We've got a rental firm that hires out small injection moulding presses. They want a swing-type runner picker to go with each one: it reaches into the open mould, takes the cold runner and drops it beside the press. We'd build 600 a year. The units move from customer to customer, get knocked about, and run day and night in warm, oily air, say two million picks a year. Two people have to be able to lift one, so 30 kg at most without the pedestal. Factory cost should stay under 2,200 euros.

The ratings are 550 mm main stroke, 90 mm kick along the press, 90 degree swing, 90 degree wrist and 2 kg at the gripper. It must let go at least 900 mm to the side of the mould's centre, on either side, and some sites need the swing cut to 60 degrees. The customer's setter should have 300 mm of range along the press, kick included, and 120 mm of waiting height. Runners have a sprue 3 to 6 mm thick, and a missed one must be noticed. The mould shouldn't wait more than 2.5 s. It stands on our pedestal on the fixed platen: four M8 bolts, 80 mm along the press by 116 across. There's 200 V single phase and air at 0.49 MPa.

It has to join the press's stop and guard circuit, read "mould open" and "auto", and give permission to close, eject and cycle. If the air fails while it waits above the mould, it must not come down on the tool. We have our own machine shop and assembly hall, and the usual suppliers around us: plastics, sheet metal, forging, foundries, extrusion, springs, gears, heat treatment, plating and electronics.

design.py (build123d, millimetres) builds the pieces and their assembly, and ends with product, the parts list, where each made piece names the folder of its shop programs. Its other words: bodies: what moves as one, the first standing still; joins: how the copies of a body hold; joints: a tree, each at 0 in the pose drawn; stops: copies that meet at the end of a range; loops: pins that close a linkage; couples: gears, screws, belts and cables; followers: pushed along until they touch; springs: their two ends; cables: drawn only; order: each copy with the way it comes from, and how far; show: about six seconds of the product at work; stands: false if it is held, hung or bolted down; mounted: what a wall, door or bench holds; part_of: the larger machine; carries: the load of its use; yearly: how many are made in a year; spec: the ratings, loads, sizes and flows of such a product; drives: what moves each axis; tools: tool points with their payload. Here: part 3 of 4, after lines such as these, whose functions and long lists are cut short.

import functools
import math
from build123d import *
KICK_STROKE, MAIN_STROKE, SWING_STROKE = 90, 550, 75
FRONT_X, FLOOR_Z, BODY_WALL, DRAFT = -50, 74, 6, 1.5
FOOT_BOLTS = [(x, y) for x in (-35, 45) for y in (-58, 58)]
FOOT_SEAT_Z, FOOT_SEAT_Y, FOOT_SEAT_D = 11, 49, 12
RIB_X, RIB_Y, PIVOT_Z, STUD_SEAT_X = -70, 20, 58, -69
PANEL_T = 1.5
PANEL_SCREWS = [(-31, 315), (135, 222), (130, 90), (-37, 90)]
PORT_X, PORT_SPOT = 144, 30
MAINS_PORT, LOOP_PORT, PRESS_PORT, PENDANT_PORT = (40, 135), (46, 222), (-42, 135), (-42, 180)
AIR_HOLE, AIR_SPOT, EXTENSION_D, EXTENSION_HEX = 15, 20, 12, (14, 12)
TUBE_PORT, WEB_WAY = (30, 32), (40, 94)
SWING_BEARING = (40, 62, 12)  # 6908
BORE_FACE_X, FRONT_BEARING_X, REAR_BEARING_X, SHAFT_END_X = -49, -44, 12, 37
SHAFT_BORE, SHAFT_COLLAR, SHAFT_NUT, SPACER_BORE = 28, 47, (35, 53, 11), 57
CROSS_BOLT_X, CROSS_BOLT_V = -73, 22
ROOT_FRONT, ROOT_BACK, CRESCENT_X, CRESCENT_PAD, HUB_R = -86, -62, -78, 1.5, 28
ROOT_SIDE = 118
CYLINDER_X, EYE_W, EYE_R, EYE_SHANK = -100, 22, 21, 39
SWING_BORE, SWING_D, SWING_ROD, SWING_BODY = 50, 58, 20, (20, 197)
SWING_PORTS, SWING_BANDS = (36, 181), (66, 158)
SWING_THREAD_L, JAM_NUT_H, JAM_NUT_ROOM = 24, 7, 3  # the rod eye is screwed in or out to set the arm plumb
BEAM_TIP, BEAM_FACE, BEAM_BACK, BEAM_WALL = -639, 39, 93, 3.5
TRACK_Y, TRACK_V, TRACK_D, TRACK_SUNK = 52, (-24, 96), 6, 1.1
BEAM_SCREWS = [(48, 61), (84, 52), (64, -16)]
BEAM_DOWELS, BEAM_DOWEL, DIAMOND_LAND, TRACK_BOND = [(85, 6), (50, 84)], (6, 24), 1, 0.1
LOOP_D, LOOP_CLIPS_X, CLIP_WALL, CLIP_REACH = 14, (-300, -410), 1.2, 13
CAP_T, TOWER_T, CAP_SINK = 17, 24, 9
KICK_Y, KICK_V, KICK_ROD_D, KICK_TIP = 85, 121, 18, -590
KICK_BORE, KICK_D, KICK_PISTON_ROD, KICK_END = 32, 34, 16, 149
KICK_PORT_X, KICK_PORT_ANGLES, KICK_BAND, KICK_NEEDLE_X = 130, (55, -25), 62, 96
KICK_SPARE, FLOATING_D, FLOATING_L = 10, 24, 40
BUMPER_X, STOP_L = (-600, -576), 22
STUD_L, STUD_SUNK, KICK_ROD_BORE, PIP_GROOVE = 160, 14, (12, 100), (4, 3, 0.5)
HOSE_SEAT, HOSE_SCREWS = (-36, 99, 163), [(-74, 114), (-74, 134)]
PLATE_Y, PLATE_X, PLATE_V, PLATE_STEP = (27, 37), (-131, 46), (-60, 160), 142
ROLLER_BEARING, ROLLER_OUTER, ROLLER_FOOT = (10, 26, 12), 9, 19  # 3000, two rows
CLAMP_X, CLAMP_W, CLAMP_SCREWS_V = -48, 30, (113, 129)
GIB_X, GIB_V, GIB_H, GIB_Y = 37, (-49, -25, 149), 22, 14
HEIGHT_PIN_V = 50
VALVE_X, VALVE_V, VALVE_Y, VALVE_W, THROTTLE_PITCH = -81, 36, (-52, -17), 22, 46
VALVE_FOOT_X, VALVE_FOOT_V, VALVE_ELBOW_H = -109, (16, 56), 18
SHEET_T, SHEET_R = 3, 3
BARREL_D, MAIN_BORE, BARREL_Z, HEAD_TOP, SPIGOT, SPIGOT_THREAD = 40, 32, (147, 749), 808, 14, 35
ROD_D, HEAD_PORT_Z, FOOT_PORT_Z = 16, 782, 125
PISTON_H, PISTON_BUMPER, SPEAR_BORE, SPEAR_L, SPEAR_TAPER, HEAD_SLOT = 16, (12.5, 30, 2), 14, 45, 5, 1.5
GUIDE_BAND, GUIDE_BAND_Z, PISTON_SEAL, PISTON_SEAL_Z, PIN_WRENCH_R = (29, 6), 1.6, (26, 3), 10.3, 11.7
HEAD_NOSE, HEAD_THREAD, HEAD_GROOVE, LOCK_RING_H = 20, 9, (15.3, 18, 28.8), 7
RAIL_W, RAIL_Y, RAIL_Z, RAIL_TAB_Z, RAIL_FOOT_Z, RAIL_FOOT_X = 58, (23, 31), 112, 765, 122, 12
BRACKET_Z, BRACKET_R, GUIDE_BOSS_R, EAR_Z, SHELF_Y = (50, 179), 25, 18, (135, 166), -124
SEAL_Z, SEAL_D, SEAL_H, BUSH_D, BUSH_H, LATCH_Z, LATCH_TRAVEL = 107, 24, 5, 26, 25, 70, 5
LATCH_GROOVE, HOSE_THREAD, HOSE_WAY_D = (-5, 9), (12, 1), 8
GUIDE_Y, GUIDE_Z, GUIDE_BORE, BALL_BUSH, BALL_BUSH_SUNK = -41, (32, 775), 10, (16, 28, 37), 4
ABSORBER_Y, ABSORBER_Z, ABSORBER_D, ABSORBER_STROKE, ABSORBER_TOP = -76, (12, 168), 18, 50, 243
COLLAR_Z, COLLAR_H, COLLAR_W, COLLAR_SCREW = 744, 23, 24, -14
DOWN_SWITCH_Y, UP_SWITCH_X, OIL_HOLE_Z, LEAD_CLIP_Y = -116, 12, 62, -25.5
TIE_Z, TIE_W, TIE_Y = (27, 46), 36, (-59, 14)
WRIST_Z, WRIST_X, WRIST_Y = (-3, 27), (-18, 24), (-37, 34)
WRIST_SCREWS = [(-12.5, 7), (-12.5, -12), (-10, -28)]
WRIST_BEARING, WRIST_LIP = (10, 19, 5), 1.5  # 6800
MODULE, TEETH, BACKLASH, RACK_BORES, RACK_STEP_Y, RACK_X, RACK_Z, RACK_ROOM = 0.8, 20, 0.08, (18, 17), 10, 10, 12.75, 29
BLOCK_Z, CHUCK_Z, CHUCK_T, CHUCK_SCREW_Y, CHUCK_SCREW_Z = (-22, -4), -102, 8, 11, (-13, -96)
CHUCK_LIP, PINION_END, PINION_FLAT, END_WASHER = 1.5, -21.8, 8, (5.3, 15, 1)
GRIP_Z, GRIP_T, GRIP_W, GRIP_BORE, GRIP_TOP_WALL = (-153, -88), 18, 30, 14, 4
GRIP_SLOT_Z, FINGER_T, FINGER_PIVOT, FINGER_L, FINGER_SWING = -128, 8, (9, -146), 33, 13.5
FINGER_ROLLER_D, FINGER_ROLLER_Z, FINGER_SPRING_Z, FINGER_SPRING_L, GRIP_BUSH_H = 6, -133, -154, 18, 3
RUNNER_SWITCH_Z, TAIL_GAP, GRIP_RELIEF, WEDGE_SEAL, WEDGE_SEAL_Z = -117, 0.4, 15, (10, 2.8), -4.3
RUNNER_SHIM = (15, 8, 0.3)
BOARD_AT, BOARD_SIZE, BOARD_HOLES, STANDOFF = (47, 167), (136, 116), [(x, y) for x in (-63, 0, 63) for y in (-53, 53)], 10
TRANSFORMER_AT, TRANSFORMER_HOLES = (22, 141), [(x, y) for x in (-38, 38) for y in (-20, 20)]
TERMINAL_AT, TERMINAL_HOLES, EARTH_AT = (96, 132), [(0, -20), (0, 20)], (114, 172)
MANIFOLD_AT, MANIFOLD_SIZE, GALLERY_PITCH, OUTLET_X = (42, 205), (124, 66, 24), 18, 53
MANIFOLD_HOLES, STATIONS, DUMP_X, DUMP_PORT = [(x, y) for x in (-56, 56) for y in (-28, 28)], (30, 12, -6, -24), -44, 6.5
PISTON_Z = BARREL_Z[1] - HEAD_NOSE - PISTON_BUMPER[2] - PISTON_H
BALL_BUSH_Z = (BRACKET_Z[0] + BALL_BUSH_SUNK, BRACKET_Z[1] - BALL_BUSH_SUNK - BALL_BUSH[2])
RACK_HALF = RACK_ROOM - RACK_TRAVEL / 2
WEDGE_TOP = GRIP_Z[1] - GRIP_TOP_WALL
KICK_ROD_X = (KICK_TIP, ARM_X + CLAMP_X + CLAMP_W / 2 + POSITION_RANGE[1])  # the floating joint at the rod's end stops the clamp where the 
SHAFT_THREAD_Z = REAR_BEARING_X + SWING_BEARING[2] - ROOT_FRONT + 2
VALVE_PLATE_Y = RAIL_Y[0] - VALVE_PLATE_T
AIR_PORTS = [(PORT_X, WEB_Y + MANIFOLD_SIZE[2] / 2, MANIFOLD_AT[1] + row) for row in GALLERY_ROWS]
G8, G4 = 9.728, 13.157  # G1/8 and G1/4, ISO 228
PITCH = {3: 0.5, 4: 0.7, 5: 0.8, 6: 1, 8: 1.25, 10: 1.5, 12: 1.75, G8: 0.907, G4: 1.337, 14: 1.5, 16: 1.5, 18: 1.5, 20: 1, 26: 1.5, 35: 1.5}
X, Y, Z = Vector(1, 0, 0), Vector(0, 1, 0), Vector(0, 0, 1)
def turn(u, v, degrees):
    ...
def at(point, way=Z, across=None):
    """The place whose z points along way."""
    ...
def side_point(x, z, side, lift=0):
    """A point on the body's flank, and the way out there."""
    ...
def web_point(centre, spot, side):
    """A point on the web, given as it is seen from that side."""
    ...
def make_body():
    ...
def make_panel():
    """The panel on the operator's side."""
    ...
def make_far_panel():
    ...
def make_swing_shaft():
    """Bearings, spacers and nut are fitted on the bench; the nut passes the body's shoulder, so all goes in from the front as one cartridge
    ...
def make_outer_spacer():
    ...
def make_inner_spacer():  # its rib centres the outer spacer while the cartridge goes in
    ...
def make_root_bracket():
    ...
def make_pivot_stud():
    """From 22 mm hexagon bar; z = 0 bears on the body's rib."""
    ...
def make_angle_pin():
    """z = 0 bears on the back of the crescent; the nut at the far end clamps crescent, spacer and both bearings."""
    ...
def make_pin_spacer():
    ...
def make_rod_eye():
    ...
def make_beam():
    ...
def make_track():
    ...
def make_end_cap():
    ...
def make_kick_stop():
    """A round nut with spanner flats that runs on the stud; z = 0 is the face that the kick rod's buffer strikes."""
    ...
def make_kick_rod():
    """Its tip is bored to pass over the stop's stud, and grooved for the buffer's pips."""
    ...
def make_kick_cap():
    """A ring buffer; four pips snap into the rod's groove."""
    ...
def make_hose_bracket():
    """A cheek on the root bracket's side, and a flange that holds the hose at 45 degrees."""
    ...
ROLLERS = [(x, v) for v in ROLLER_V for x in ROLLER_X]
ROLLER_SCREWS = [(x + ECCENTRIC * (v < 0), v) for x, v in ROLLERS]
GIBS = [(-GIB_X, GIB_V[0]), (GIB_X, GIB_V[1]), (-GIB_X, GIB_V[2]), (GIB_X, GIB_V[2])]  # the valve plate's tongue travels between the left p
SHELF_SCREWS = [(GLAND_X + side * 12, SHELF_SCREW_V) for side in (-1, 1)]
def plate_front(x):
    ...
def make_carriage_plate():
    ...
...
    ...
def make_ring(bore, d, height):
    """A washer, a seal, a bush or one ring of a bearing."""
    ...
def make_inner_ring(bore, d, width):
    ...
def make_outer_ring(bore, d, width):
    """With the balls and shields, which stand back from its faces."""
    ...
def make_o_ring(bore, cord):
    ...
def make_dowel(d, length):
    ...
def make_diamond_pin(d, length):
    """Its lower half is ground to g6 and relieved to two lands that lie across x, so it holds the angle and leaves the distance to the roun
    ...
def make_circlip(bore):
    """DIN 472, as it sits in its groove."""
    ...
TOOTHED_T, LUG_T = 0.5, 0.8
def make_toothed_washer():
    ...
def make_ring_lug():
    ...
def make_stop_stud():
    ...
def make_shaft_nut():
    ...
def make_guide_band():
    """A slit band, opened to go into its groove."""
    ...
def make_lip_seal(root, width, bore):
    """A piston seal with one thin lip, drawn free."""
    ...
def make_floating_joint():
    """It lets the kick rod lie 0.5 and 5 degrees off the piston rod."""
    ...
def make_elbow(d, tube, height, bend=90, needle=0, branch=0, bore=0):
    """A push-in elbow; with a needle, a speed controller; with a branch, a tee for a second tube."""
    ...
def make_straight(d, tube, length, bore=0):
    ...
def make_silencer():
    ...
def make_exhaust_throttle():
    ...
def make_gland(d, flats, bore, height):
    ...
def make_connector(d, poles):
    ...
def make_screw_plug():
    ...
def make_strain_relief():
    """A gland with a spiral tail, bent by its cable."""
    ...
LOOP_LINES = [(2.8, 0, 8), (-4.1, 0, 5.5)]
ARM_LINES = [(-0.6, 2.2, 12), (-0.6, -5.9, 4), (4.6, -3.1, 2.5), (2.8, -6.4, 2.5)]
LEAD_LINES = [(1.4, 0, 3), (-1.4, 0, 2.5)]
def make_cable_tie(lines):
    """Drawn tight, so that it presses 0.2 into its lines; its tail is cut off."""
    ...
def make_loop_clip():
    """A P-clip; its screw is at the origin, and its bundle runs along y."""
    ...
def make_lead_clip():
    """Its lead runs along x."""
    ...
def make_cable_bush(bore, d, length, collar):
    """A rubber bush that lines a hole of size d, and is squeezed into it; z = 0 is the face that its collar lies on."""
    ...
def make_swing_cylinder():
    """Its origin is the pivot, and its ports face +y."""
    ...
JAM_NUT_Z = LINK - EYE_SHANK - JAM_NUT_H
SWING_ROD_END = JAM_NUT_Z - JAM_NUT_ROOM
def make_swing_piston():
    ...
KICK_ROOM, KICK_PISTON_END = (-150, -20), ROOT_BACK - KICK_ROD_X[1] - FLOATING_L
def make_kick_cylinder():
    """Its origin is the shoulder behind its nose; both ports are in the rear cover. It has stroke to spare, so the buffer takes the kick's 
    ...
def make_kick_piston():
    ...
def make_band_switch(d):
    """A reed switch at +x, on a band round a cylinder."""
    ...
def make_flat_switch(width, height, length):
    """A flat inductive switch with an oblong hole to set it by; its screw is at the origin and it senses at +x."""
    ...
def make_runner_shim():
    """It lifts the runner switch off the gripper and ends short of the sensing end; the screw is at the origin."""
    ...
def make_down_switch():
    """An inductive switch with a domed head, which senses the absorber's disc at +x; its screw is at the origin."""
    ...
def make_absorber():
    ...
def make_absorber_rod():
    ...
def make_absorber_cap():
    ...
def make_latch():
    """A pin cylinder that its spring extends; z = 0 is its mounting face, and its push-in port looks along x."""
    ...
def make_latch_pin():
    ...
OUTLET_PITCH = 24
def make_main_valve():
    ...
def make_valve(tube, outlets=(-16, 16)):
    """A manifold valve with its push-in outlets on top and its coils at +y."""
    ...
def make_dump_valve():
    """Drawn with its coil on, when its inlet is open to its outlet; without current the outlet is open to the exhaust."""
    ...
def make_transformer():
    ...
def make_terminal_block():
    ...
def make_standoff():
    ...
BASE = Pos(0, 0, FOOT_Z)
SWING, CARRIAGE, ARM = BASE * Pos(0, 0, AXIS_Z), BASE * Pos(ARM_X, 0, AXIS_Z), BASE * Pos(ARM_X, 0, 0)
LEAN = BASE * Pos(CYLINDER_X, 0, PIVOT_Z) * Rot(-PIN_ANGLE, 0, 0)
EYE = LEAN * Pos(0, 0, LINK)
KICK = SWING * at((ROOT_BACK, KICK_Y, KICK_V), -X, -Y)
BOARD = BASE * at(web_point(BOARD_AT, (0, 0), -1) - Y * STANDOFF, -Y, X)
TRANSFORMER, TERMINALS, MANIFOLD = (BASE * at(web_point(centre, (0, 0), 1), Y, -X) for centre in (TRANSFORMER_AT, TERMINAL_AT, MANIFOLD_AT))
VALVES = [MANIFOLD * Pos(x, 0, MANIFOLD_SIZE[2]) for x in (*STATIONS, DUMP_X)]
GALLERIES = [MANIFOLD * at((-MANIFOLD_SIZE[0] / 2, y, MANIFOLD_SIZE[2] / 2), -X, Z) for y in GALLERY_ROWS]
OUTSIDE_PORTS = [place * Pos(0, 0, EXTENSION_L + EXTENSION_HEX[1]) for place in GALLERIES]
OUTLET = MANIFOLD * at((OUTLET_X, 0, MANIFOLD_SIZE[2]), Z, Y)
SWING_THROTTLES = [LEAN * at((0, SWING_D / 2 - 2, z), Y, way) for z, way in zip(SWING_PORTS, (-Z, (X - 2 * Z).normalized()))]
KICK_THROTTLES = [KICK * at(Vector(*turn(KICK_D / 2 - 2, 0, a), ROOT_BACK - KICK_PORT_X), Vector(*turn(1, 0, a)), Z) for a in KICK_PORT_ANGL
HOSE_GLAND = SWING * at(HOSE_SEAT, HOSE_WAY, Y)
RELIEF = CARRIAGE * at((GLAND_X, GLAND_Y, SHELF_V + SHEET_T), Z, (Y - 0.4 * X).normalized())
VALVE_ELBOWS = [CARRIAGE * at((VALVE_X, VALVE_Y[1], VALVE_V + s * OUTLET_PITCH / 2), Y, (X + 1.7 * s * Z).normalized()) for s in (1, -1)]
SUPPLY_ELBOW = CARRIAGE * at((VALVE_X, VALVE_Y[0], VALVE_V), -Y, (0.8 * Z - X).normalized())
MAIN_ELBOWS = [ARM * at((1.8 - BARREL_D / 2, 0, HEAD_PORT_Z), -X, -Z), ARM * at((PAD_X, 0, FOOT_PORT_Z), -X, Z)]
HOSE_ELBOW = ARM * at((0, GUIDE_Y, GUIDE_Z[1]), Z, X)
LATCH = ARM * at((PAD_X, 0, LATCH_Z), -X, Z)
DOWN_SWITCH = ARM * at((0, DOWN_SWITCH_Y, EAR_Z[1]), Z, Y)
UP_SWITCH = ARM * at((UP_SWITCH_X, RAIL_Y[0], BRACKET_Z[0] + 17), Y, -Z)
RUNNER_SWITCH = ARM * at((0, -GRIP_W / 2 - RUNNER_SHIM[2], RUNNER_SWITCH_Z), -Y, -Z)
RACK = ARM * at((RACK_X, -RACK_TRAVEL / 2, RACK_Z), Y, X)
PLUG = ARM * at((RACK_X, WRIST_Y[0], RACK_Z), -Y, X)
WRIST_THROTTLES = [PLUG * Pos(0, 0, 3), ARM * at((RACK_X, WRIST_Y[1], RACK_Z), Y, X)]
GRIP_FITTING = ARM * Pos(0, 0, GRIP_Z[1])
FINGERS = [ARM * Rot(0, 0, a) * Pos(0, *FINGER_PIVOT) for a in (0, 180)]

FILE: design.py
ROLLER_PLACES = [CARRIAGE * at((x, TRACK_Y, v), Y, X) for x, v in ROLLERS]
SWING_BEARINGS = [SWING * at((x, 0, 0), X) for x in (FRONT_BEARING_X, REAR_BEARING_X)]
EYE_BEARINGS = [EYE * at((x - EYE_W / 2, 0, 0), X) for x in (9, 0)]
WRIST_BEARINGS = [ARM * Pos(0, 0, z) for z in (WRIST_Z[0] + WRIST_LIP, WRIST_Z[1] - WRIST_BEARING[2])]
SPIGOT_RINGS_Z = (BARREL_Z[0] - 1.75, BARREL_Z[0] + 1.75)
EARTH = BASE * at(web_point(EARTH_AT, (0, 0), 1), Y, -Z)
KICK_STOP = SWING * at((BUMPER_X[0], KICK_Y, KICK_V), -X, Y)
PANEL_SEATS = [BASE * at(*side_point(x, z, side, PANEL_T)) for side in (-1, 1) for x, z in PANEL_SCREWS]
RACK_RINGS = [RACK * Pos(0, 0, s * (RACK_HALF - RACK_HEAD + 2.9)) for s in (-1, 1)]
DOWEL_LINE = Vector(0, *BEAM_DOWELS[1]) - Vector(0, *BEAM_DOWELS[0])
DOWEL_PLACES = [SWING * at((ROOT_FRONT - BEAM_DOWEL[1] / 2, y, v), X, DOWEL_LINE) for y, v in BEAM_DOWELS]
LOOP_CLIPS = [SWING * at((x, BEAM_BACK, BEAM_DOWELS[0][1]), Y, Z) for x in LOOP_CLIPS_X]
LEAD_CLIP = ARM * at((2.5 - GUIDE_BOSS_R, LEAD_CLIP_Y, EAR_Z[1]), -X, -Y)


def tied(point, way, side):
    """The place of a cable tie: its bundle runs along way, and its lines lie side by side along x."""
    way = Vector(way).normalized()
    return BASE * at(point, way, side - way * side.dot(way))


REAR_TIES = [tied(point, way, Y) for point, way in (((244, 33, 314), (1, 0, 9)), ((233, 39, 384), (-4, 1, 9)), ((167, 45, 452), (-9, 1, 5)))]
FRONT_TIES = [tied(point, way, -Y - Z) for point, way in (((-479, 180, 600), (2, -7, 7)), ((-449, 85, 636), (2, -10, 0)))]
TUBE_TIES = [tied((-385.4, 2.2, z), -Z, X) for z in (245, 189)]
SMALL_TIES = [tied((-338.5, -60, -26), (0, 1, -4), X), tied((-105, 78, 152), (0, 3, 1), Z)]

if __name__ == "__main__":
    assembly = Compound(children=[
        BASE * make_body(),  # Body-1
        BASE * at((FRONT_X + 0.6, *TUBE_PORT), -X) * make_cable_bush(14, 16, 9, 1.5),  # Port bush-1
        BASE * make_panel(),  # Panel-1
        BASE * make_far_panel(),  # Far panel-1
        *[place * make_toothed_washer() for place in PANEL_SEATS],  # Panel washer
        *[place * Pos(0, 0, TOOTHED_T) * make_screw("button", 4, 8) for place in PANEL_SEATS],  # Panel screw
        *[BASE * Pos(x, y, FOOT_SEAT_Z) * make_ring(8.4, 16, 1.6) for x, y in FOOT_BOLTS],  # Foot washer
        *[BASE * Pos(x, y, FOOT_SEAT_Z + 1.6) * make_screw("hex", 8, 25) for x, y in FOOT_BOLTS],  # Foot bolt
        *[place * make_outer_ring(*SWING_BEARING) for place in SWING_BEARINGS],  # Swing bearing outer
        *[place * make_inner_ring(*SWING_BEARING) for place in SWING_BEARINGS],  # Swing bearing inner
        SWING_BEARINGS[0] * Pos(0, 0, SWING_BEARING[2]) * make_outer_spacer(),  # Outer spacer-1
        SWING_BEARINGS[0] * Pos(0, 0, SWING_BEARING[2]) * make_inner_spacer(),  # Inner spacer-1
        SWING * at((FRONT_BEARING_X, 0, 0), -X, Y) * make_circlip(SWING_BEARING[1]),  # Circlip-1
        SWING_BEARINGS[1] * Pos(0, 0, SWING_BEARING[2]) * make_shaft_nut(),  # Shaft nut-1
        SWING * at((ROOT_FRONT, 0, 0), X, Z) * make_swing_shaft(),  # Swing shaft-1
        SWING * at((ROOT_FRONT, 0, 0), -X) * make_cable_bush(SHAFT_BORE - 3, SHAFT_BORE, 10, 3),  # Shaft bush-1
        SWING * make_root_bracket(),  # Root bracket-1
        SWING * at((CROSS_BOLT_X, 1 - HUB_R, CROSS_BOLT_V), -Y) * make_ring(8.4, 16, 1.6),  # Cross washer-1
        SWING * at((CROSS_BOLT_X, -0.6 - HUB_R, CROSS_BOLT_V), -Y) * make_screw("hex", 8, 50),  # Cross bolt-1
        BASE * at((STUD_SEAT_X, 0, PIVOT_Z), -X) * make_pivot_stud(),  # Pivot stud-1
        LEAN * at((-EYE_W / 2 - 0.1, 0, 0), -X) * make_ring(10.5, 20, 2),  # Pivot washer-1
        LEAN * at((-EYE_W / 2 - 2.1, 0, 0), -X) * make_lock_nut(10),  # Pivot nut-1
        LEAN * make_swing_cylinder(),  # Swing cylinder-1
        LEAN * make_swing_piston(),  # Swing piston-1
        *[place * make_elbow(G4, 6, 12, needle=15) for place in SWING_THROTTLES],  # Swing throttle
        *[LEAN * at((0, 0, z), way, (Y - 0.35 * X).normalized()) * make_band_switch(SWING_D) for z, way in zip(SWING_BANDS, (-Z, Z))],  # Swing switch
        LEAN * Pos(0, 0, JAM_NUT_Z) * make_nut(14, 21, JAM_NUT_H),  # Jam nut-1
        EYE * make_rod_eye(),  # Rod eye-1
        *[place * make_outer_ring(10, 30, 9) for place in EYE_BEARINGS],  # Eye bearing outer
        *[place * make_inner_ring(10, 30, 9) for place in EYE_BEARINGS],  # Eye bearing inner
        EYE * at((ROOT_BACK - CYLINDER_X, 0, 0), -X) * make_angle_pin(),  # Angle pin-1
        EYE * at((CRESCENT_X - CYLINDER_X, 0, 0), -X) * make_pin_spacer(),  # Pin spacer-1
        EYE * at((-EYE_W / 2, 0, 0), -X) * make_ring(10.5, 20, 2),  # Pin washer-1
        EYE * at((-EYE_W / 2 - 2, 0, 0), -X) * make_lock_nut(10),  # Pin nut-1
        SWING * make_beam(),  # Beam-1
        *[SWING * at((BEAM_TIP, TRACK_Y, v), X) * make_track() for v in TRACK_V],  # Track
        *[SWING * at((ROOT_BACK - 7, y, v), X) * make_screw("cap", 6, 35) for y, v in BEAM_SCREWS],  # Beam screw
        DOWEL_PLACES[0] * make_dowel(*BEAM_DOWEL),  # Beam dowel-1
        DOWEL_PLACES[1] * make_diamond_pin(*BEAM_DOWEL),  # Diamond pin-1
        *[place * make_loop_clip() for place in LOOP_CLIPS],  # Loop clip
        *[place * Pos(0, 0, 2 * CLIP_WALL) * make_screw("cap", 4, 10) for place in LOOP_CLIPS],  # Clip screw
        SWING * make_end_cap(),  # End cap-1
        *[SWING * at((BEAM_TIP - CAP_SINK, y, v), -X) * make_screw("cap", 6, 25) for y, v in BEAM_SCREWS],  # Cap screw
        SWING * at((BEAM_TIP - STUD_SUNK, KICK_Y, KICK_V), -X) * make_stop_stud(),  # Stop stud-1
        SWING * at((BEAM_TIP, KICK_Y, KICK_V), X) * make_nut(10, 16, 8.4),  # Stud nut-1
        KICK_STOP * make_kick_stop(),  # Kick stop-1
        KICK_STOP * Pos(0, 0, STOP_L) * make_nut(10, 16, 8.4),  # Stop nut-1
        KICK * make_kick_cylinder(),  # Kick cylinder-1
        KICK * make_kick_piston(),  # Kick piston-1
        *[place * make_elbow(G8, 6, 12, needle=18) for place in KICK_THROTTLES],  # Kick throttle
        KICK * at((0, 0, ROOT_BACK - KICK_BAND), Z, Y) * make_band_switch(KICK_D),  # Kick switch-1
        SWING * at((KICK_ROD_X[1], KICK_Y, KICK_V), X, Y) * make_floating_joint(),  # Floating joint-1
        SWING * at((KICK_ROD_X[0], KICK_Y, KICK_V), X, Y) * make_kick_rod(),  # Kick rod-1
        SWING * at((BUMPER_X[0], KICK_Y, KICK_V), X) * make_kick_cap(),  # Kick cap-1
        SWING * make_hose_bracket(),  # Hose bracket-1
        *[SWING * at((x, ROOT_SIDE - 1 + SHEET_T, v), Y) * make_screw("cap", 5, 10) for x, v in HOSE_SCREWS],  # Hose bracket screw
        HOSE_GLAND * make_straight(16, 12, 26, 9),  # Hose gland-1
        HOSE_GLAND * at((0, 0, -SHEET_T), -Z, Y) * make_nut(16, 19, 2.8),  # Hose gland nut-1
        CARRIAGE * make_carriage_plate(),  # Carriage plate-1
        *[CARRIAGE * at((x, PLATE_Y[1], v), Y, X) * make_eccentric_bush() for x, v in ROLLERS[:2]],  # Eccentric bush
        *[CARRIAGE * at((x, PLATE_Y[1], v), Y, X) * make_roller_bush() for x, v in ROLLERS[2:]],  # Roller bush
        *[place * make_roller() for place in ROLLER_PLACES],  # Roller
        *[place * Pos(0, 0, -ROLLER_BEARING[2] / 2) * make_outer_ring(*ROLLER_BEARING) for place in ROLLER_PLACES],  # Roller bearing outer
        *[place * Pos(0, 0, -ROLLER_BEARING[2] / 2) * make_inner_ring(*ROLLER_BEARING) for place in ROLLER_PLACES],  # Roller bearing inner
        *[place * Pos(0, 0, ROLLER_BEARING[2] / 2) * make_circlip(ROLLER_BEARING[1]) for place in ROLLER_PLACES],  # Roller circlip
        *[CARRIAGE * at((x, plate_front(x), v), -Y) * make_screw("sunk", 6, 45) for x, v in ROLLER_SCREWS[::2]],  # Roller screw
        *[CARRIAGE * at((x, plate_front(x), v), -Y) * make_screw("sunk", 6, 40) for x, v in ROLLER_SCREWS[1::2]],  # Short roller screw
        *[CARRIAGE * at((x, TRACK_Y + ROLLER_BEARING[2] / 2, v), Y) * make_ring(6.4, 12, 1.6) for x, v in ROLLER_SCREWS],  # Roller washer
        *[CARRIAGE * at((x, TRACK_Y + ROLLER_BEARING[2] / 2 + 1.6, v), Y) * make_lock_nut(6) for x, v in ROLLER_SCREWS],  # Roller nut
        CARRIAGE * Pos(CLAMP_X, 0, 0) * make_kick_clamp(),  # Kick clamp-1
        *[CARRIAGE * at((CLAMP_X, PLATE_Y[0], v), -Y) * make_screw("sunk", 6, 20) for v in CLAMP_SCREWS_V],  # Clamp screw
        CARRIAGE * Pos(CLAMP_X, KICK_Y + 16, KICK_V + 15) * make_screw("cap", 6, 30),  # Kick pinch screw-1
        CARRIAGE * at((0, PLATE_Y[1], HEIGHT_PIN_V), -Y) * make_dowel(8, 12),  # Height pin-1
        *[CARRIAGE * Pos(x, 0, v) * Rot(0, 180 * (x < 0), 0) * make_gib() for x, v in GIBS],  # Gib
        *[CARRIAGE * at((x, GIB_Y, v), -Y) * make_screw("cap", 6, 22) for x, v in GIBS],  # Gib screw
        CARRIAGE * make_valve_plate(),  # Valve plate-1
        *[CARRIAGE * at((x, VALVE_PLATE_Y, v), -Y) * make_screw("cap", 5, 14) for x, v in TONGUE_SCREWS],  # Valve plate screw
        CARRIAGE * make_valve_bracket(),  # Valve bracket-1
        *[CARRIAGE * at((VALVE_FOOT_X, VALVE_PLATE_Y - SHEET_T, v), -Y) * make_screw("cap", 5, 10) for v in VALVE_FOOT_V],  # Valve bracket screw
        CARRIAGE * Pos(VALVE_X, sum(VALVE_Y) / 2, VALVE_V) * make_main_valve(),  # Main valve-1
        *[CARRIAGE * at((VALVE_X + VALVE_W / 2, y, v), X) * make_screw("cap", 4, 30) for y, v in VALVE_SCREWS],  # Main valve screw
        *[CARRIAGE * at((VALVE_X - VALVE_W / 2 - SHEET_T, y, v), -X) * make_lock_nut(4) for y, v in VALVE_SCREWS],  # Main valve nut
        *[CARRIAGE * at((VALVE_X, VALVE_Y[0], v), -Y) * make_exhaust_throttle() for v in THROTTLES_V],  # Exhaust throttle
        *[place * make_elbow(G4, 12, VALVE_ELBOW_H) for place in VALVE_ELBOWS],  # Valve elbow
        *[place * make_elbow(G4, 12, 24) for place in MAIN_ELBOWS],  # Main elbow
        SUPPLY_ELBOW * make_elbow(G4, 8, 15, branch=4),  # Supply elbow-1
        CARRIAGE * make_gland_bracket(),  # Gland bracket-1
        *[CARRIAGE * at((x, VALVE_PLATE_Y - SHEET_T, v), -Y) * make_screw("cap", 4, 10) for x, v in SHELF_SCREWS],  # Bracket screw
        RELIEF * make_strain_relief(),  # Strain relief-1
        RELIEF * at((0, 0, -SHEET_T), -Z, X) * make_nut(20, 24, 3),  # Relief nut-1
        CARRIAGE * COVER_PLACE * make_cover(),  # Cover-1

        *[CARRIAGE * place * make_screw("button", 3, 10) for place in COVER_SEATS],  # Cover screw
        ARM * make_lower_bracket(),  # Lower bracket-1
        ARM * Pos(0, 0, SEAL_Z) * make_ring(ROD_D - 1.2, SEAL_D, SEAL_H),  # Rod seal-1
        ARM * Pos(0, 0, SEAL_Z - BUSH_H) * make_rod_bush(),  # Rod bush-1
        *[ARM * Pos(0, GUIDE_Y, z) * make_ring(*BALL_BUSH) for z in BALL_BUSH_Z],  # Ball bush
        ARM * Pos(0, GUIDE_Y, BALL_BUSH_Z[0] + BALL_BUSH[2]) * make_bush_spacer(),  # Bush spacer-1
        *[ARM * at(Vector(0, GUIDE_Y, z) - way * BALL_BUSH_SUNK, way, X) * make_circlip(BALL_BUSH[1]) for z, way in zip(BRACKET_Z, (-Z, Z))],  # Bush circlip
        ARM * Pos(0, 0, BARREL_Z[0]) * make_nipple(),  # Nipple-1
        *[ARM * Pos(0, 0, z) * make_o_ring(31.5, 2) for z in SPIGOT_RINGS_Z],  # Spigot ring
        ARM * Pos(0, 0, BARREL_Z[0]) * make_barrel(),  # Barrel-1
        ARM * Pos(0, 0, BARREL_Z[1]) * make_head(),  # Head-1
        ARM * Pos(0, 0, BARREL_Z[1] - sum(HEAD_GROOVE[:2]) / 2) * make_o_ring(28.5, 2),  # Head ring-1
        ARM * Pos(0, 0, BARREL_Z[1]) * make_lock_ring(),  # Lock ring-1
        ARM * make_arm_rail(),  # Arm rail-1
        *[ARM * at((0, RAIL_Y[0] - 1.6 * k, RAIL_TAB_Z), -Y) * make_ring(6.4, 12, 1.6) for k in (0, 1)],  # Rail washer
        *[ARM * at((x, RAIL_Y[1], z), Y) * make_screw("cap", 6, 16) for x, z in ((-RAIL_FOOT_X, RAIL_FOOT_Z), (RAIL_FOOT_X, RAIL_FOOT_Z))],  # Rail screw
        ARM * at((0, RAIL_Y[1], RAIL_TAB_Z), Y) * make_screw("cap", 6, 18),  # Head screw-1
        ARM * Pos(0, ABSORBER_Y, ABSORBER_Z[0]) * make_absorber(),  # Absorber-1
        ARM * Pos(0, ABSORBER_Y, ABSORBER_Z[0]) * make_absorber_rod(),  # Absorber rod-1
        ARM * Pos(0, ABSORBER_Y, ABSORBER_TOP) * make_absorber_cap(),  # Absorber cap-1
        ARM * at((0, ABSORBER_Y, EAR_Z[0]), -Z, X) * make_nut(ABSORBER_D, 24, 6),  # Absorber nut-1
        LATCH * make_latch(),  # Latch-1
        LATCH * make_latch_pin(),  # Latch pin-1
        *[LATCH * Pos(z, y, 20) * make_screw("cap", 3, 25) for y, z in LATCH_SCREWS],  # Latch screw
        DOWN_SWITCH * make_down_switch(),  # Down switch-1
        LEAD_CLIP * make_lead_clip(),  # Lead clip-1
        UP_SWITCH * make_flat_switch(8, 7.4, 25),  # Up switch-1
        RUNNER_SWITCH * Pos(0, 0, -RUNNER_SHIM[2]) * make_runner_shim(),  # Runner shim-1
        RUNNER_SWITCH * make_flat_switch(8, 7.4, 25),  # Runner switch-1
        *[place * Pos(0, 0, 4) * make_screw("cap", 3, 8) for place in (DOWN_SWITCH, UP_SWITCH, RUNNER_SWITCH)],  # Switch screw
        ARM * Pos(0, 0, TIE_Z[1]) * make_piston_rod(),  # Piston rod-1
        ARM * Pos(0, 0, PISTON_Z) * make_piston(),  # Piston-1
        ARM * Pos(0, 0, PISTON_Z + PISTON_SEAL_Z) * make_lip_seal(*PISTON_SEAL, MAIN_BORE),  # Piston ring-1
        ARM * Pos(0, 0, PISTON_Z + GUIDE_BAND_Z) * make_guide_band(),  # Guide band-1
        ARM * Pos(0, 0, PISTON_Z + PISTON_H) * make_ring(*PISTON_BUMPER),  # Piston bumper-1
        ARM * Pos(0, GUIDE_Y, GUIDE_Z[0]) * make_guide_rod(),  # Guide rod-1
        HOSE_ELBOW * make_elbow(HOSE_THREAD[0], 12, 16, 45, bore=HOSE_WAY_D),  # Hose elbow-1
        ARM * Pos(0, GUIDE_Y, COLLAR_Z) * make_stroke_collar(),  # Stroke collar-1
        ARM * at((3 - COLLAR_W / 2, GUIDE_Y + COLLAR_SCREW, COLLAR_Z + COLLAR_H / 2), -X) * make_screw("cap", 5, 20),  # Collar screw-1
        ARM * make_tie_plate(),  # Tie plate-1
        ARM * at((6 - TIE_W / 2, TIE_SCREW_Y, TIE_MIDDLE), -X) * make_screw("cap", 4, 25),  # Tie screw-1
        ARM * make_wrist_body(),  # Wrist body-1
        *[ARM * Pos(x, y, TIE_Z[1] - 5) * make_screw("cap", 4, 25) for x, y in WRIST_SCREWS],  # Wrist screw
        *[place * make_outer_ring(*WRIST_BEARING) for place in WRIST_BEARINGS],  # Wrist bearing outer
        *[place * make_inner_ring(*WRIST_BEARING) for place in WRIST_BEARINGS],  # Wrist bearing inner
        ARM * make_pinion(),  # Pinion-1
        RACK * make_rack_piston(),  # Rack piston-1
        RACK_RINGS[0] * make_o_ring(15.5, 1.5),  # Rack ring-1
        RACK_RINGS[1] * make_o_ring(14.5, 1.5),  # Far rack ring-1
        PLUG * make_wrist_plug(),  # Wrist plug-1
        PLUG * Pos(0, 0, -1.25) * make_o_ring(17.5, 1.5),  # Plug ring-1
        *[place * make_elbow(5, 3, 8, needle=7) for place in WRIST_THROTTLES],  # Wrist throttle
        ARM * Pos(0, 0, BLOCK_Z[1]) * make_thrust_washer(),  # Thrust washer-1
        ARM * make_clamp_block(),  # Clamp block-1
        ARM * at((WRIST_BEARING[0] / 2 + 9, 0, CHUCK_SCREW_Z[0]), X) * make_screw("set", 6, 10),  # Set screw-1
        ARM * at((0, 0, BLOCK_Z[0]), -Z) * make_ring(*END_WASHER),  # End washer-1
        ARM * at((0, 0, BLOCK_Z[0] - END_WASHER[2]), -Z) * make_screw("cap", 5, 10),  # End screw-1
        ARM * make_chuck_plate(),  # Chuck plate-1
        *[ARM * at((4.5 - GRIP_T / 2 - CHUCK_T, s * CHUCK_SCREW_Y, z), -X) * make_screw("cap", 4, 12) for z in CHUCK_SCREW_Z for s in (-1, 1)],  # Chuck screw
        ARM * make_gripper_body(),  # Gripper body-1
        GRIP_FITTING * make_straight(5, 3, 13),  # Grip fitting-1
        ARM * Pos(0, 0, WEDGE_TOP) * make_wedge_piston(),  # Wedge piston-1
        ARM * Pos(0, 0, WEDGE_TOP + WEDGE_SEAL_Z) * make_lip_seal(*WEDGE_SEAL, GRIP_BORE),  # Wedge ring-1
        ARM * Pos(0, 0, GRIP_SLOT_Z + GRIP_BUSH_H) * make_return_spring(),  # Return spring-1
        ARM * Pos(0, 0, GRIP_SLOT_Z) * make_wedge_bush(),  # Wedge bush-1
        *[place * make_finger() for place in FINGERS],  # Finger
        *[place * at((-GRIP_T / 2, 0, 0), X) * make_dowel(3, GRIP_T) for place in FINGERS],  # Finger pin
        *[place * at((0, *FINGER_ROLLER), X) * make_finger_roller() for place in FINGERS],  # Finger roller
        *[place * at((-FINGER_T / 2, *FINGER_ROLLER), X) * make_dowel(2.5, FINGER_T) for place in FINGERS],  # Roller pin
        ARM * at((0, -FINGER_SPRING_L / 2, FINGER_SPRING_Z), Y) * make_finger_spring(),  # Finger spring-1
        *[BOARD * Pos(x, y, -STANDOFF) * make_standoff() for x, y in BOARD_HOLES],  # Standoff
        BOARD * make_control_board(),  # Control board-1
        *[BOARD * Pos(x, y, 1.6) * make_screw("cap", 3, 6) for x, y in BOARD_HOLES],  # Board screw
        TRANSFORMER * make_transformer(),  # Transformer-1
        *[TRANSFORMER * Pos(x, y, 2) * make_screw("cap", 4, 8) for x, y in TRANSFORMER_HOLES],  # Transformer screw
        TERMINALS * make_terminal_block(),  # Terminal block-1
        *[TERMINALS * Pos(x, y, 4) * make_screw("cap", 3, 10) for x, y in TERMINAL_HOLES],  # Terminal screw
        EARTH * make_toothed_washer(),  # Earth washer-1
        EARTH * Pos(0, 0, TOOTHED_T) * make_ring_lug(),  # Earth lug-1
        EARTH * Pos(0, 0, TOOTHED_T + LUG_T) * make_screw("cap", 4, 8),  # Earth screw-1
        MANIFOLD * make_manifold(),  # Manifold-1
        *[MANIFOLD * Pos(x, y, MANIFOLD_SIZE[2]) * make_screw("cap", 4, 30) for x, y in MANIFOLD_HOLES],  # Manifold screw
        VALVES[0] * make_valve(6),  # Swing valve-1
        VALVES[1] * make_valve(6),  # Kick valve-1
        VALVES[2] * make_valve(3),  # Wrist valve-1
        VALVES[3] * make_valve(3, (16,)),  # Grip valve-1
        VALVES[4] * make_dump_valve(),  # Dump valve-1
        *[MANIFOLD * Pos(x, y, MANIFOLD_SIZE[2] + 20) * make_screw("cap", 3, 25) for x, y in VALVE_BOLTS],  # Valve screw
        MANIFOLD * at((MANIFOLD_SIZE[0] / 2, 0, MANIFOLD_SIZE[2] / 2), X) * make_screw_plug(),  # Gallery plug-1
        *[BASE * at(point, X) * make_cable_bush(EXTENSION_D, AIR_HOLE, 9, 1.2) for point in AIR_PORTS],  # Grommet
        *[place * make_port_extension() for place in GALLERIES],  # Port extension
        *[place * make_silencer() for place in OUTSIDE_PORTS[::2]],  # Silencer
        OUTLET * make_elbow(G8, 8, 15),  # Manifold outlet-1
        BASE * at((PORT_X, *MAINS_PORT), X) * make_connector(20, 3),  # Mains connector-1
        BASE * at((PORT_X, *LOOP_PORT), X) * make_gland(20, 24, 14, 24),  # Loop gland-1
        OUTSIDE_PORTS[1] * make_straight(G8, 8, 20, 6),  # Air inlet-1
        BASE * at((PORT_X, *PRESS_PORT), X) * make_connector(20, 16),  # Press connector-1
        BASE * at((PORT_X, *PENDANT_PORT), X) * make_connector(16, 10),  # Pendant connector-1
        *[place * make_cable_tie(LOOP_LINES) for place in REAR_TIES + FRONT_TIES],  # Loop tie
        *[place * make_cable_tie(ARM_LINES) for place in TUBE_TIES],  # Tube tie
        *[place * make_cable_tie(LEAD_LINES) for place in SMALL_TIES],  # Lead tie
    ])


# ---- Product ----


def world(place, point=(0, 0, 0)):
    return [round(c, 3) for c in (place * Pos(*point)).position]


def thread(male, d, start, end, pitch=None):
    return {"male": male, "d": d, "pitch": pitch or PITCH[d], "from": list(start), "to": list(end)}


def axial(male, d, z0, z1, pitch=None):
    return thread(male, d, (0, 0, z0), (0, 0, z1), pitch)


def made(name, material, finish, *threads):
    return {name: {"folder": name.lower().replace(" ", "_"), "material": material, "finish": finish, **({"threads": list(threads)} if threads else {})}}


def unit(name, material, finish, grams, *threads, **more):
    return {"bought": name, "material": material, "finish": finish, "grams": grams, **({"threads": list(threads)} if threads else {}), **more}


def fitting(name, d, grams, finish="light grey plastic", pitch=None):
    return unit(name, "brass and PBT", finish, grams, axial(True, d, 0, -3.5 if d == 5 else -5.5 if d == G8 else -7, pitch))


def copies(name, *numbers):
    return [f"{name}-{n}" for n in numbers or (1,)]


def named(*names):
    """Copies by name: "Track 2" is both tracks."""
    return [c for n in names for c in (copies(n.rpartition(" ")[0], *range(1, int(n.rpartition(" ")[2]) + 1)) if n.rpartition(" ")[2].isdigit() else [n if n[-1].isdigit() else n + "-1"])]


def put(names, way=None, travel=40, **more):
    step = {"put": [names] if names[0] == "@" else named(*names.split(", ")), **more}
    return {**step, "from": [round(c, 4) for c in Vector(way).normalized()], "travel": travel} if way is not None else step


def out_of(place):
    return place.z_axis.direction


def group(name, *steps):
    return {"group": name, "steps": list(steps)}


WHITE, BLACK, BLUE, SILVER, DARK = "#e9ebee paint", "#141416 paint", "#0f2b7d paint", "aluminium", "#141416 anodised"
CAST, BAR, SHEET, TURNING = "aluminium A356", "aluminium 6061-T6", "structural steel S355", "free-cutting steel 11SMnPb30"
SWING_CYLINDER = f"round air cylinder {SWING_BORE} x {SWING_STROKE}, cushioned, pivot eye, magnetic piston"
KICK_CYLINDER = f"round air cylinder {KICK_BORE} x {KICK_STROKE + KICK_SPARE}, cushioned, long tapped rod, magnetic piston"
ABSORBER, PIN_CYLINDER = f"hydraulic shock absorber M18 x {ABSORBER_STROKE}, spring return", f"pin air cylinder 10 x {LATCH_TRAVEL}, single acting, spring extend"
BIG_BEARING, ROW_BEARING = "ball bearing 6908-2RS, 40 x 62 x 12", "double-row angular contact ball bearing 3000-2RS, 10 x 26 x 12"
BARREL_L, ROD_L, KICK_L = BARREL_Z[1] - BARREL_Z[0], PISTON_Z - TIE_Z[1], KICK_ROD_X[1] - KICK_ROD_X[0]

PIECES = {
    **made("Body", CAST, WHITE, thread(False, 12, (STUD_SEAT_X, 0, PIVOT_Z), (STUD_SEAT_X + 18, 0, PIVOT_Z))),
    **made("Panel", "aluminium 5052-H32", BLUE), **made("Far panel", "aluminium 5052-H32", BLUE),
    **made("Swing shaft", "steel C45", "blackened steel", axial(True, SHAFT_NUT[0], SHAFT_THREAD_Z, SHAFT_END_X - ROOT_FRONT)),
    **made("Outer spacer", BAR, SILVER), **made("Inner spacer", "mild steel S235", "blackened steel"),
    **made("Root bracket", CAST, WHITE),
    **made("Pivot stud", "steel C45", "blackened steel", axial(True, 12, -3.5, -16)),
    **made("Angle pin", "alloy steel 42CrMo4", "blackened steel"), **made("Pin spacer", TURNING, "blackened steel"), **made("Rod eye", "steel C45", "zinc steel", axial(False, 14, -EYE_SHANK, 16.5 - EYE_SHANK)),
    **made("Beam", "aluminium 6063-T6", SILVER), **made("Track", "hardened shaft steel", "steel"),
    **made("End cap", CAST, WHITE),
    **made("Kick stop", TURNING, "zinc steel"),
    **made("Kick rod", "stainless steel 303", "stainless steel"), **made("Kick cap", "TPU", "black rubber"),
    **made("Hose bracket", SHEET, WHITE), **made("Valve bracket", SHEET, "zinc steel"), **made("Valve plate", BAR, SILVER), **made("Gland bracket", SHEET, BLACK),
    **made("Carriage plate", BAR, WHITE), **made("Kick clamp", BAR, SILVER), **made("Gib", BAR, SILVER),
    **made("Roller", "bearing steel 100Cr6", "steel"), **made("Roller bush", TURNING, "blackened steel"), **made("Eccentric bush", TURNING, "blackened steel"),
    **made("Cover", "ABS", "#eceef0 plastic"), **made("Arm rail", BAR, "#8b8884 anodised"),
    **made("Barrel", BAR, "stainless steel", axial(False, SPIGOT_THREAD, SEAL_LAND, THREAD_END), axial(False, SPIGOT_THREAD, BARREL_L - MOUTH_DEPTH, BARREL_L - HEAD_THREAD)),
    **made("Head", BAR, SILVER, axial(True, SPIGOT_THREAD, HEAD_SHOULDER - 2, -HEAD_THREAD)), **made("Lock ring", "stainless steel 303", "stainless steel", axial(False, SPIGOT_THREAD, MOUTH_DEPTH, LOCK_RING_H - MOUTH_DEPTH)),
    **made("Nipple", BAR, SILVER, axial(True, SPIGOT_THREAD, SEAL_LAND, THREAD_END), axial(True, SPIGOT_THREAD, -SEAL_LAND, -THREAD_END)),
    **made("Piston", BAR, SILVER, axial(False, 10, 0, 16.5)),
    **made("Piston rod", "steel C45", "chrome", axial(True, 10, -3, -14), axial(True, 10, ROD_L + 3, ROD_L + 14)),
    **made("Guide rod", "hardened shaft steel", "chrome"),
    **made("Lower bracket", CAST, WHITE, axial(False, SPIGOT_THREAD, BARREL_Z[0] - SEAL_LAND, BARREL_Z[0] - THREAD_END - 1), thread(False, ABSORBER_D, *((0, ABSORBER_Y, z) for z in EAR_Z))),
    **made("Rod bush", "phosphor bronze", "bronze"), **made("Bush spacer", BAR, SILVER), **made("Stroke collar", "steel C45", "#55575a paint"),
    **made("Tie plate", BAR, DARK, axial(False, 10, TIE_Z[0] + 1, TIE_Z[1])),
    **made("Wrist body", BAR, "#4a4c4a anodised", thread(False, 20, (RACK_X, WRIST_Y[0] + 2.5, RACK_Z), (RACK_X, WRIST_Y[0] + 8, RACK_Z))),
    **made("Pinion", "alloy steel 42CrMo4", "steel"), **made("Rack piston", "stainless steel 303", "stainless steel"),
    **made("Wrist plug", "brass C360", "nickel", axial(True, 20, -2.5, -7)), **made("Thrust washer", "phosphor bronze", "bronze"),
    **made("Clamp block", BAR, DARK), **made("Chuck plate", BAR, DARK), **made("Gripper body", BAR, DARK),
    **made("Wedge piston", "tool steel O1", "steel"), **made("Wedge bush", "phosphor bronze", "bronze"), **made("Finger", "alloy steel 42CrMo4", "blackened steel"),
    **made("Finger roller", "bearing steel 100Cr6", "steel"), **made("Return spring", "spring steel", "steel"), **made("Finger spring", "spring steel", "steel"),
    **made("Manifold", BAR, SILVER), **made("Port extension", "brass C360", "brass", axial(True, G8, -1.5, -6.5)), **made("Control board", "FR4", "green plastic"),
    **{name: {"bought": size} for size, names in {
        "ISO7380 M3x10": "Cover screw", "ISO7089 M8": "Foot washer, Cross washer", "ISO4017 M8x50": "Cross bolt",
        "ISO7089 M10": "Pivot washer, Pin washer", "ISO7040 M10": "Pivot nut, Pin nut", "ISO4035 M14x1.5": "Jam nut", "ISO4032 M10": "Stud nut, Stop nut", f"ROD M10x{STUD_L}": "Stop stud",
        "BEARING 6200": "Eye bearing outer, Eye bearing inner", "BEARING 6800": "Wrist bearing outer, Wrist bearing inner",
        "ISO4762 M6x35": "Beam screw", "ISO4762 M6x30": "Kick pinch screw", "ISO4762 M6x25": "Cap screw", "ISO4762 M6x22": "Gib screw", "ISO4762 M6x18": "Head screw", "ISO4762 M6x16": "Rail screw",
        "ISO4762 M5x20": "Collar screw", "ISO4762 M5x14": "Valve plate screw", "ISO4762 M5x10": "Valve bracket screw, Hose bracket screw, End screw",
        "ISO4762 M4x30": "Manifold screw, Main valve screw", "ISO10511 M4": "Main valve nut", "ISO4762 M4x25": "Tie screw, Wrist screw", "ISO4762 M4x12": "Chuck screw", "ISO4762 M4x10": "Bracket screw, Clip screw",
        "ISO4762 M4x8": "Transformer screw, Earth screw", "ISO4762 M3x25": "Latch screw, Valve screw", "ISO4762 M3x10": "Terminal screw", "ISO4762 M3x8": "Switch screw",
        "ISO4762 M3x6": "Board screw", "ISO10642 M6x45": "Roller screw", "ISO10642 M6x40": "Short roller screw", "ISO10642 M6x20": "Clamp screw", "ISO7089 M6": "Roller washer, Rail washer",
        "ISO7040 M6": "Roller nut", "ISO4026 M6x10": "Set screw", "ISO2338 8x12": "Height pin", "ISO2338 6x24": "Beam dowel",
        "ORING 31.5x2": "Spigot ring", "ORING 28.5x2": "Head ring", "ORING 15.5x1.5": "Rack ring", "ORING 14.5x1.5": "Far rack ring", "ORING 17.5x1.5": "Plug ring",
    }.items() for name in names.split(", ")},
    "Foot bolt": {"bought": "ISO4017 M8x25", "hosted": True}, "Panel screw": {"bought": "ISO7380 M4x8", "finish": "zinc steel"},
    "Roller bearing outer": unit(ROW_BEARING, "bearing steel", "steel", 18), "Roller bearing inner": unit(ROW_BEARING, "bearing steel", "steel", 8),
    "End washer": unit("large or penny washer ISO7093 M5, 15 x 1, zinc steel", "steel", "blackened steel", 1.2),
    "Piston ring": unit("pneumatic piston seal 32 x 26 x 3, NBR, double acting, one lip", "rubber NBR", "black rubber", 1),
    "Wedge ring": unit("low-friction pneumatic piston seal 14 x 10 x 2.8, NBR, one lip, 3 N drag", "rubber NBR", "black rubber", 0.3),
    "Guide band": unit("slit piston guide band 32 x 29 x 6, POM", "acetal POM", "white plastic", 1.2, flexible=True),
    "Floating joint": unit("floating joint for air cylinders M10 x 1.5, 2.5 kN, 0.5 offset, 5 degrees", "steel", "nickel", 110, axial(False, 10, 0, 19), axial(True, 10, FLOATING_L, FLOATING_L + 14)),
    **{name: unit(f"cable tie 2.5 x 100, nylon, 80 N, round a bundle of {d}", "PA66", "white plastic", 0.3, flexible=True) for name, d in (("Loop tie", LOOP_D), ("Tube tie", 17), ("Lead tie", 6))},
    "Loop clip": unit(f"nylon P-clip {LOOP_D} mm, 10 wide, M4", "PA66", "white plastic", 1), "Lead clip": unit("self-adhesive nylon clip for a 3 mm lead, 8 x 10", "PA66", "white plastic", 0.3),
    "Swing bearing outer": unit(BIG_BEARING, "bearing steel", "steel", 75), "Swing bearing inner": unit(BIG_BEARING, "bearing steel", "steel", 37),
    "Circlip": unit("bore circlip DIN 472 62 x 2", "spring steel", "blackened steel", 10, flexible=True),
    "Roller circlip": unit("bore circlip DIN 472 26 x 1.2, groove 27.2 x 1.3", "spring steel", "blackened steel", 1.6, flexible=True),
    "Bush circlip": unit("bore circlip DIN 472 28 x 1.2, groove 29.4 x 1.3", "spring steel", "blackened steel", 1.8, flexible=True),
    "Finger pin": unit(f"hardened dowel pin 3 m6 x {GRIP_T}, steel, ISO 8734", "steel", "steel", 1), "Roller pin": unit(f"hardened dowel pin 2.5 m6 x {FINGER_T}, steel, ISO 8734", "steel", "steel", 0.3),
    "Diamond pin": unit(f"hardened diamond locating pin {BEAM_DOWEL[0]} m6 x {BEAM_DOWEL[1]}, steel, half its length g6 and relieved to lands {DIAMOND_LAND} wide", "steel", "steel", 4.2),
    **{name: unit("toothed lock washer M4, DIN 6798 A", "spring steel", "zinc steel", 0.1) for name in ("Panel washer", "Earth washer")},
    "Earth lug": unit("tinned earth lug M4, crimped on 1 mm2", "copper", "tin", 0.7), "Piston bumper": unit("rubber bumper washer 12.5 x 30 x 2, NBR", "rubber NBR", "black rubber", 1.4),
    "Shaft nut": unit("self-locking bearing nut M35 x 1.5, 53 across, 11 high", "steel", "steel", 90, axial(False, SHAFT_NUT[0], 0, SHAFT_NUT[2])),
    "Swing cylinder": unit(SWING_CYLINDER, "aluminium", SILVER, 720, *(thread(False, G4, (0, SWING_D / 2 - 2, z), (0, SWING_D / 2 - 11, z)) for z in SWING_PORTS)),
    "Swing piston": unit(SWING_CYLINDER, "steel", "chrome", 520, axial(True, 14, SWING_ROD_END, SWING_ROD_END + SWING_THREAD_L)),
    "Kick cylinder": unit(KICK_CYLINDER, "stainless steel 304 and aluminium", "stainless steel", 330, axial(True, 26, 0, 20),
                          *(thread(False, G8, *((*turn(KICK_D / 2 - depth, 0, a), ROOT_BACK - KICK_PORT_X) for depth in (2, 9))) for a in KICK_PORT_ANGLES)),
    "Kick piston": unit(KICK_CYLINDER, "steel", "chrome", 400, axial(False, 10, KICK_PISTON_END, KICK_PISTON_END - 18)),
    "Swing throttle": fitting("elbow speed controller G1/4, 6 mm tube, meter-out", G4, 32, "nickel"), "Kick throttle": fitting("elbow speed controller G1/8, 6 mm tube, meter-out", G8, 20, "nickel"),
    "Wrist throttle": fitting("elbow speed controller M5, 3 mm tube, meter-out", 5, 6, "nickel"), "Exhaust throttle": fitting("exhaust throttle with silencer G1/4", G4, 60, "nickel"),
    "Main elbow": fitting("push-in elbow G1/4, 12 mm tube, 10 bar", G4, 32), "Valve elbow": fitting("short push-in elbow G1/4, 12 mm tube, 10 bar", G4, 28),
    "Supply elbow": fitting("push-in tee G1/4, 8 and 4 mm tubes, 10 bar", G4, 20),
    "Hose elbow": fitting("push-in 45 degree elbow M12 x 1, 12 mm tube, bore 8", HOSE_THREAD[0], 30, pitch=HOSE_THREAD[1]), "Grip fitting": fitting("push-in fitting M5, 3 mm tube, straight, 10 bar", 5, 4, "nickel"),
    "Gallery plug": fitting("screw plug G1/8, hexagon socket 5, with its sealing ring", G8, 6, "nickel"), "Manifold outlet": fitting("push-in elbow G1/8, 8 mm tube, 10 bar", G8, 14),
    "Air inlet": fitting("push-in fitting G1/8, 8 mm tube, straight, 10 bar", G8, 14, "nickel"), "Silencer": fitting("sintered silencer G1/8", G8, 8, "bronze"),
    "Swing switch": unit("reed switch 24 V on a band clip for a 50 cylinder", "stainless steel and PBT", "steel", 22, flexible=True),
    "Kick switch": unit("reed switch 24 V on a band clip for a 32 cylinder", "stainless steel and PBT", "#1c1c1e plastic", 18),
    "Down switch": unit("inductive proximity switch 24 V, domed head, 15 x 14 x 32, senses 4 mm at its end", "PBT", "black plastic", 15),
    "Up switch": unit("flat inductive proximity switch 24 V, 8 x 7.4 x 25, senses any metal 3 mm at its end", "PBT", "black plastic", 6),
    "Runner switch": unit("flat inductive proximity switch 24 V, 8 x 7.4 x 25, senses 1.2 mm at its mounting side, plug-in lead", "PBT", "black plastic", 6),
    "Runner shim": unit("shim plate 15 x 8 x 0.3 with a 3.4 hole, stainless steel, from a set in steps of 0.1", "stainless steel", "steel", 0.3),
    "Grommet": unit("rubber cable grommet 12 x 15, push-in", "rubber", "black rubber", 1), "Port bush": unit("rubber cable grommet 14 x 16, push-in", "rubber", "light grey plastic", 1),
    "Shaft bush": unit("rubber cable grommet 25 x 28, push-in", "rubber", "light grey plastic", 2),
    "Hose gland": fitting("push-in fitting M16 x 1.5, 12 mm tube, straight, bore 9", 16, 28, "nickel"),
    "Hose gland nut": unit("hex lock nut M16x1.5, 19 across flats, 2.8 high", "brass", "nickel", 3, axial(False, 16, 0, 2.8)),
    "Strain relief": unit("cable gland M20 x 1.5 with spiral bend guard", "PA6", "black plastic", 24, axial(True, 20, 0, -8, 1.5)),
    "Relief nut": unit("hex lock nut M20x1.5, 24 across flats, 3 high", "brass", "nickel", 5, axial(False, 20, 0, 3, 1.5)),
    "Mains connector": unit("circular panel connector M20, 2 poles and earth, 250 V, keyed", "zinc", "nickel", 24, axial(True, 20, 0, -8, 1.5)),
    "Loop gland": unit("cable gland M20 x 1.5", "PA6", "black plastic", 12, axial(True, 20, 0, -8, 1.5)),
    "Press connector": unit("circular panel connector M20, 16 poles, keyed", "zinc", "nickel", 24, axial(True, 20, 0, -8, 1.5)),
    "Pendant connector": unit("circular panel connector M16, 10 poles, keyed", "zinc", "nickel", 16, axial(True, 16, 0, -8)),
    "Main valve": unit("pneumatic solenoid valve 5/3, closed centre, two coils, G1/4, 24 V DC 2 W", "aluminium", SILVER, 260,
                       *(thread(False, G4, (0, side * 17.5, z), (0, side * 8.5, z)) for side, zs in ((-1, (-THROTTLE_PITCH / 2, 0, THROTTLE_PITCH / 2)), (1, (-OUTLET_PITCH / 2, OUTLET_PITCH / 2))) for z in zs)),
    **{name: unit(f"pneumatic manifold solenoid valve 5/3, closed centre, two coils, {outlets}, 24 V DC 1 W", "aluminium", "light grey plastic", 80) for name, outlets in (
        ("Swing valve", "6 mm push-in outlets"), ("Kick valve", "6 mm push-in outlets"), ("Wrist valve", "3 mm push-in outlets"), ("Grip valve", "one 3 mm push-in outlet and one plugged"))},
    "Dump valve": unit("pneumatic manifold solenoid valve 3/2, normally shut and exhausting, base ported, 5 mm ways, 24 V DC 2 W", "aluminium", "light grey plastic", 90),
    "Rod seal": unit("pneumatic rod seal 16 x 24 x 5, NBR u-cup", "rubber NBR", "black rubber", 2), "Ball bush": unit("linear ball bush 16 x 28 x 37, standard, 774 N", "bearing steel", "steel", 69),
    "Absorber": unit(ABSORBER, "steel", "#66635e paint", 220, axial(True, ABSORBER_D, 13, ABSORBER_Z[1] - ABSORBER_Z[0])), "Absorber rod": unit(ABSORBER, "steel", "chrome", 40),
    "Absorber cap": unit("rubber bumper cap 20 x 19", "rubber", "black rubber", 6),
    "Absorber nut": unit("hex lock nut M18x1.5, 24 across flats, 6 high", "steel", "blackened steel", 11, axial(False, ABSORBER_D, 0, 6)),
    "Latch": unit(PIN_CYLINDER, "aluminium", SILVER, 22), "Latch pin": unit(PIN_CYLINDER, "stainless steel", "steel", 9),
    "Standoff": unit("brass board pillar, 10 high, with an M3 stud 6 long", "brass", "nickel", 2, axial(True, 3, 0, -6), axial(False, 3, STANDOFF, STANDOFF - 7)),
    "Transformer": unit("safety isolating transformer 200 V to 24 V, 60 VA, with thermal fuse", "electrical steel and copper", "steel", 1150),
    "Terminal block": unit("mains terminal block 250 V with 1 A fuse", "PA6 V0", "black plastic", 30),
}

BODIES = {
    "base": named("Body"),
    "swing barrel": named("Swing cylinder", "Swing throttle 2", "Swing switch 2", "Lead tie-2"),
    "swing rod": named("Swing piston", "Jam nut", "Rod eye", "Eye bearing outer 2"),
    "angle pin": named("Angle pin", "Pin spacer", "Eye bearing inner 2", "Pin washer", "Pin nut"),
    "beam": named("Root bracket", "Swing shaft", "Shaft bush", "Swing bearing inner 2", "Inner spacer", "Shaft nut", "Cross washer", "Cross bolt", "Beam", "Track 2", "Beam screw 3", "Beam dowel", "Diamond pin", "Loop clip 2", "Clip screw 2",
                  "End cap", "Cap screw 3", "Stop stud", "Stud nut", "Kick cylinder", "Kick throttle 2", "Kick switch", "Hose bracket", "Hose bracket screw 2", "Hose gland", "Hose gland nut"),
    "kick stop": named("Kick stop", "Stop nut"),
    "kick rod": named("Kick piston", "Floating joint", "Kick rod", "Kick cap"),
    "carriage": named("Carriage plate", "Eccentric bush 2", "Roller bush 2", "Roller bearing inner 4", "Roller screw 2", "Short roller screw 2", "Roller washer 4", "Roller nut 4", "Kick clamp", "Clamp screw 2", "Kick pinch screw",
                      "Height pin", "Gib 4", "Gib screw 4"),
    **{f"roller {n}": [f"Roller-{n}", f"Roller bearing outer-{n}", f"Roller circlip-{n}"] for n in (1, 2, 3, 4)},
    "arm": named("Lower bracket", "Rod seal", "Rod bush", "Ball bush 2", "Bush spacer", "Bush circlip 2", "Nipple", "Spigot ring 2", "Barrel", "Head", "Head ring", "Lock ring", "Arm rail", "Rail washer 2", "Rail screw 2", "Head screw",
                 "Main elbow 2", "Absorber", "Absorber nut", "Latch", "Latch screw 2", "Down switch", "Up switch", "Switch screw 2", "Lead clip", "Tube tie 2", "Loop tie-4", "Loop tie-5",
                 "Valve plate", "Valve plate screw 2", "Valve bracket", "Valve bracket screw 2", "Main valve", "Main valve screw 2", "Main valve nut 2", "Exhaust throttle 2", "Valve elbow 2", "Supply elbow",
                 "Gland bracket", "Bracket screw 2", "Strain relief", "Relief nut", "Cover", "Cover screw 2"),
    "absorber rod": named("Absorber rod", "Absorber cap"), "latch pin": named("Latch pin"),
    "ram": named("Piston rod", "Piston", "Piston ring", "Guide band", "Piston bumper", "Guide rod", "Hose elbow", "Tie plate", "Tie screw", "Wrist body", "Wrist screw 3", "Wrist bearing outer 2", "Wrist plug", "Plug ring", "Wrist throttle 2", "Lead tie-1"),
    "collar": named("Stroke collar", "Collar screw"),
    "rack": named("Rack piston", "Rack ring", "Far rack ring"),
    "hand": named("Pinion", "Wrist bearing inner 2", "Thrust washer", "Clamp block", "Set screw", "End washer", "End screw", "Chuck plate", "Chuck screw 4", "Gripper body", "Grip fitting", "Wedge bush", "Finger pin 2",
                  "Return spring", "Finger spring", "Runner shim", "Runner switch", "Switch screw-3"),
    "wedge": named("Wedge piston", "Wedge ring"),
    **{f"finger {n}": [f"Finger-{n}", f"Finger roller-{n}", f"Roller pin-{n}"] for n in (1, 2)},  # each roller turns on its pin
}

JOINS = [
    *([f"{a}-{n}", f"{b}-1", "press"] for a, b in (("Swing bearing inner", "Swing shaft"), ("Eye bearing outer", "Rod eye"), ("Wrist bearing outer", "Wrist body"), ("Wrist bearing inner", "Pinion"),
                                                    ("Finger pin", "Gripper body")) for n in (1, 2)),
    ["Beam dowel-1", "Root bracket-1", "press"], ["Diamond pin-1", "Root bracket-1", "press"],  # the diamond pin goes in with its lands square to the line between the two
    *([f"Track-{n}", "Beam-1", "glue"] for n in (1, 2)),  # epoxy fills the extruded groove's play while a jig holds the gauge; the lips keep the track captive
    *([f"Grommet-{n}", "Body-1", "press"] for n in (1, 2, 3)), ["Lead clip-1", "Lower bracket-1", "glue"], ["Root bracket-1", "Swing shaft-1", "clamp"],
    *([f"Roller bearing outer-{n}", f"Roller-{n}", "press"] for n in (1, 2, 3, 4)), *([f"Roller pin-{n}", f"Finger-{n}", "press"] for n in (1, 2)),
    *([f"{a}-1", f"{b}-1", "press"] for a, b in (("Port bush", "Body"), ("Shaft bush", "Swing shaft"), ("Absorber cap", "Absorber rod"),
                                                  ("Height pin", "Carriage plate"), ("Rod bush", "Lower bracket"), ("Wedge bush", "Gripper body"))),
    ["Kick cap-1", "Kick rod-1", "snap"], ["Swing switch-1", "Swing cylinder-1", "clamp"], ["Swing switch-2", "Swing cylinder-1", "clamp"], ["Kick switch-1", "Kick cylinder-1", "clamp"], ["Tie plate-1", "Guide rod-1", "clamp"],
]

LEAN_WAY = list(LEAN.z_axis.direction)
SETTING_90 = 7.4  # the pin's move along the slot that turns the cylinder's stroke into 90 degrees


def joint(name, kind, on, moves, point, axis, span=None, **more):
    return {"name": name, "type": kind, "on": on, "moves": moves, "at": list(point), "axis": list(axis), **({"range": list(span)} if span else {}), **more}
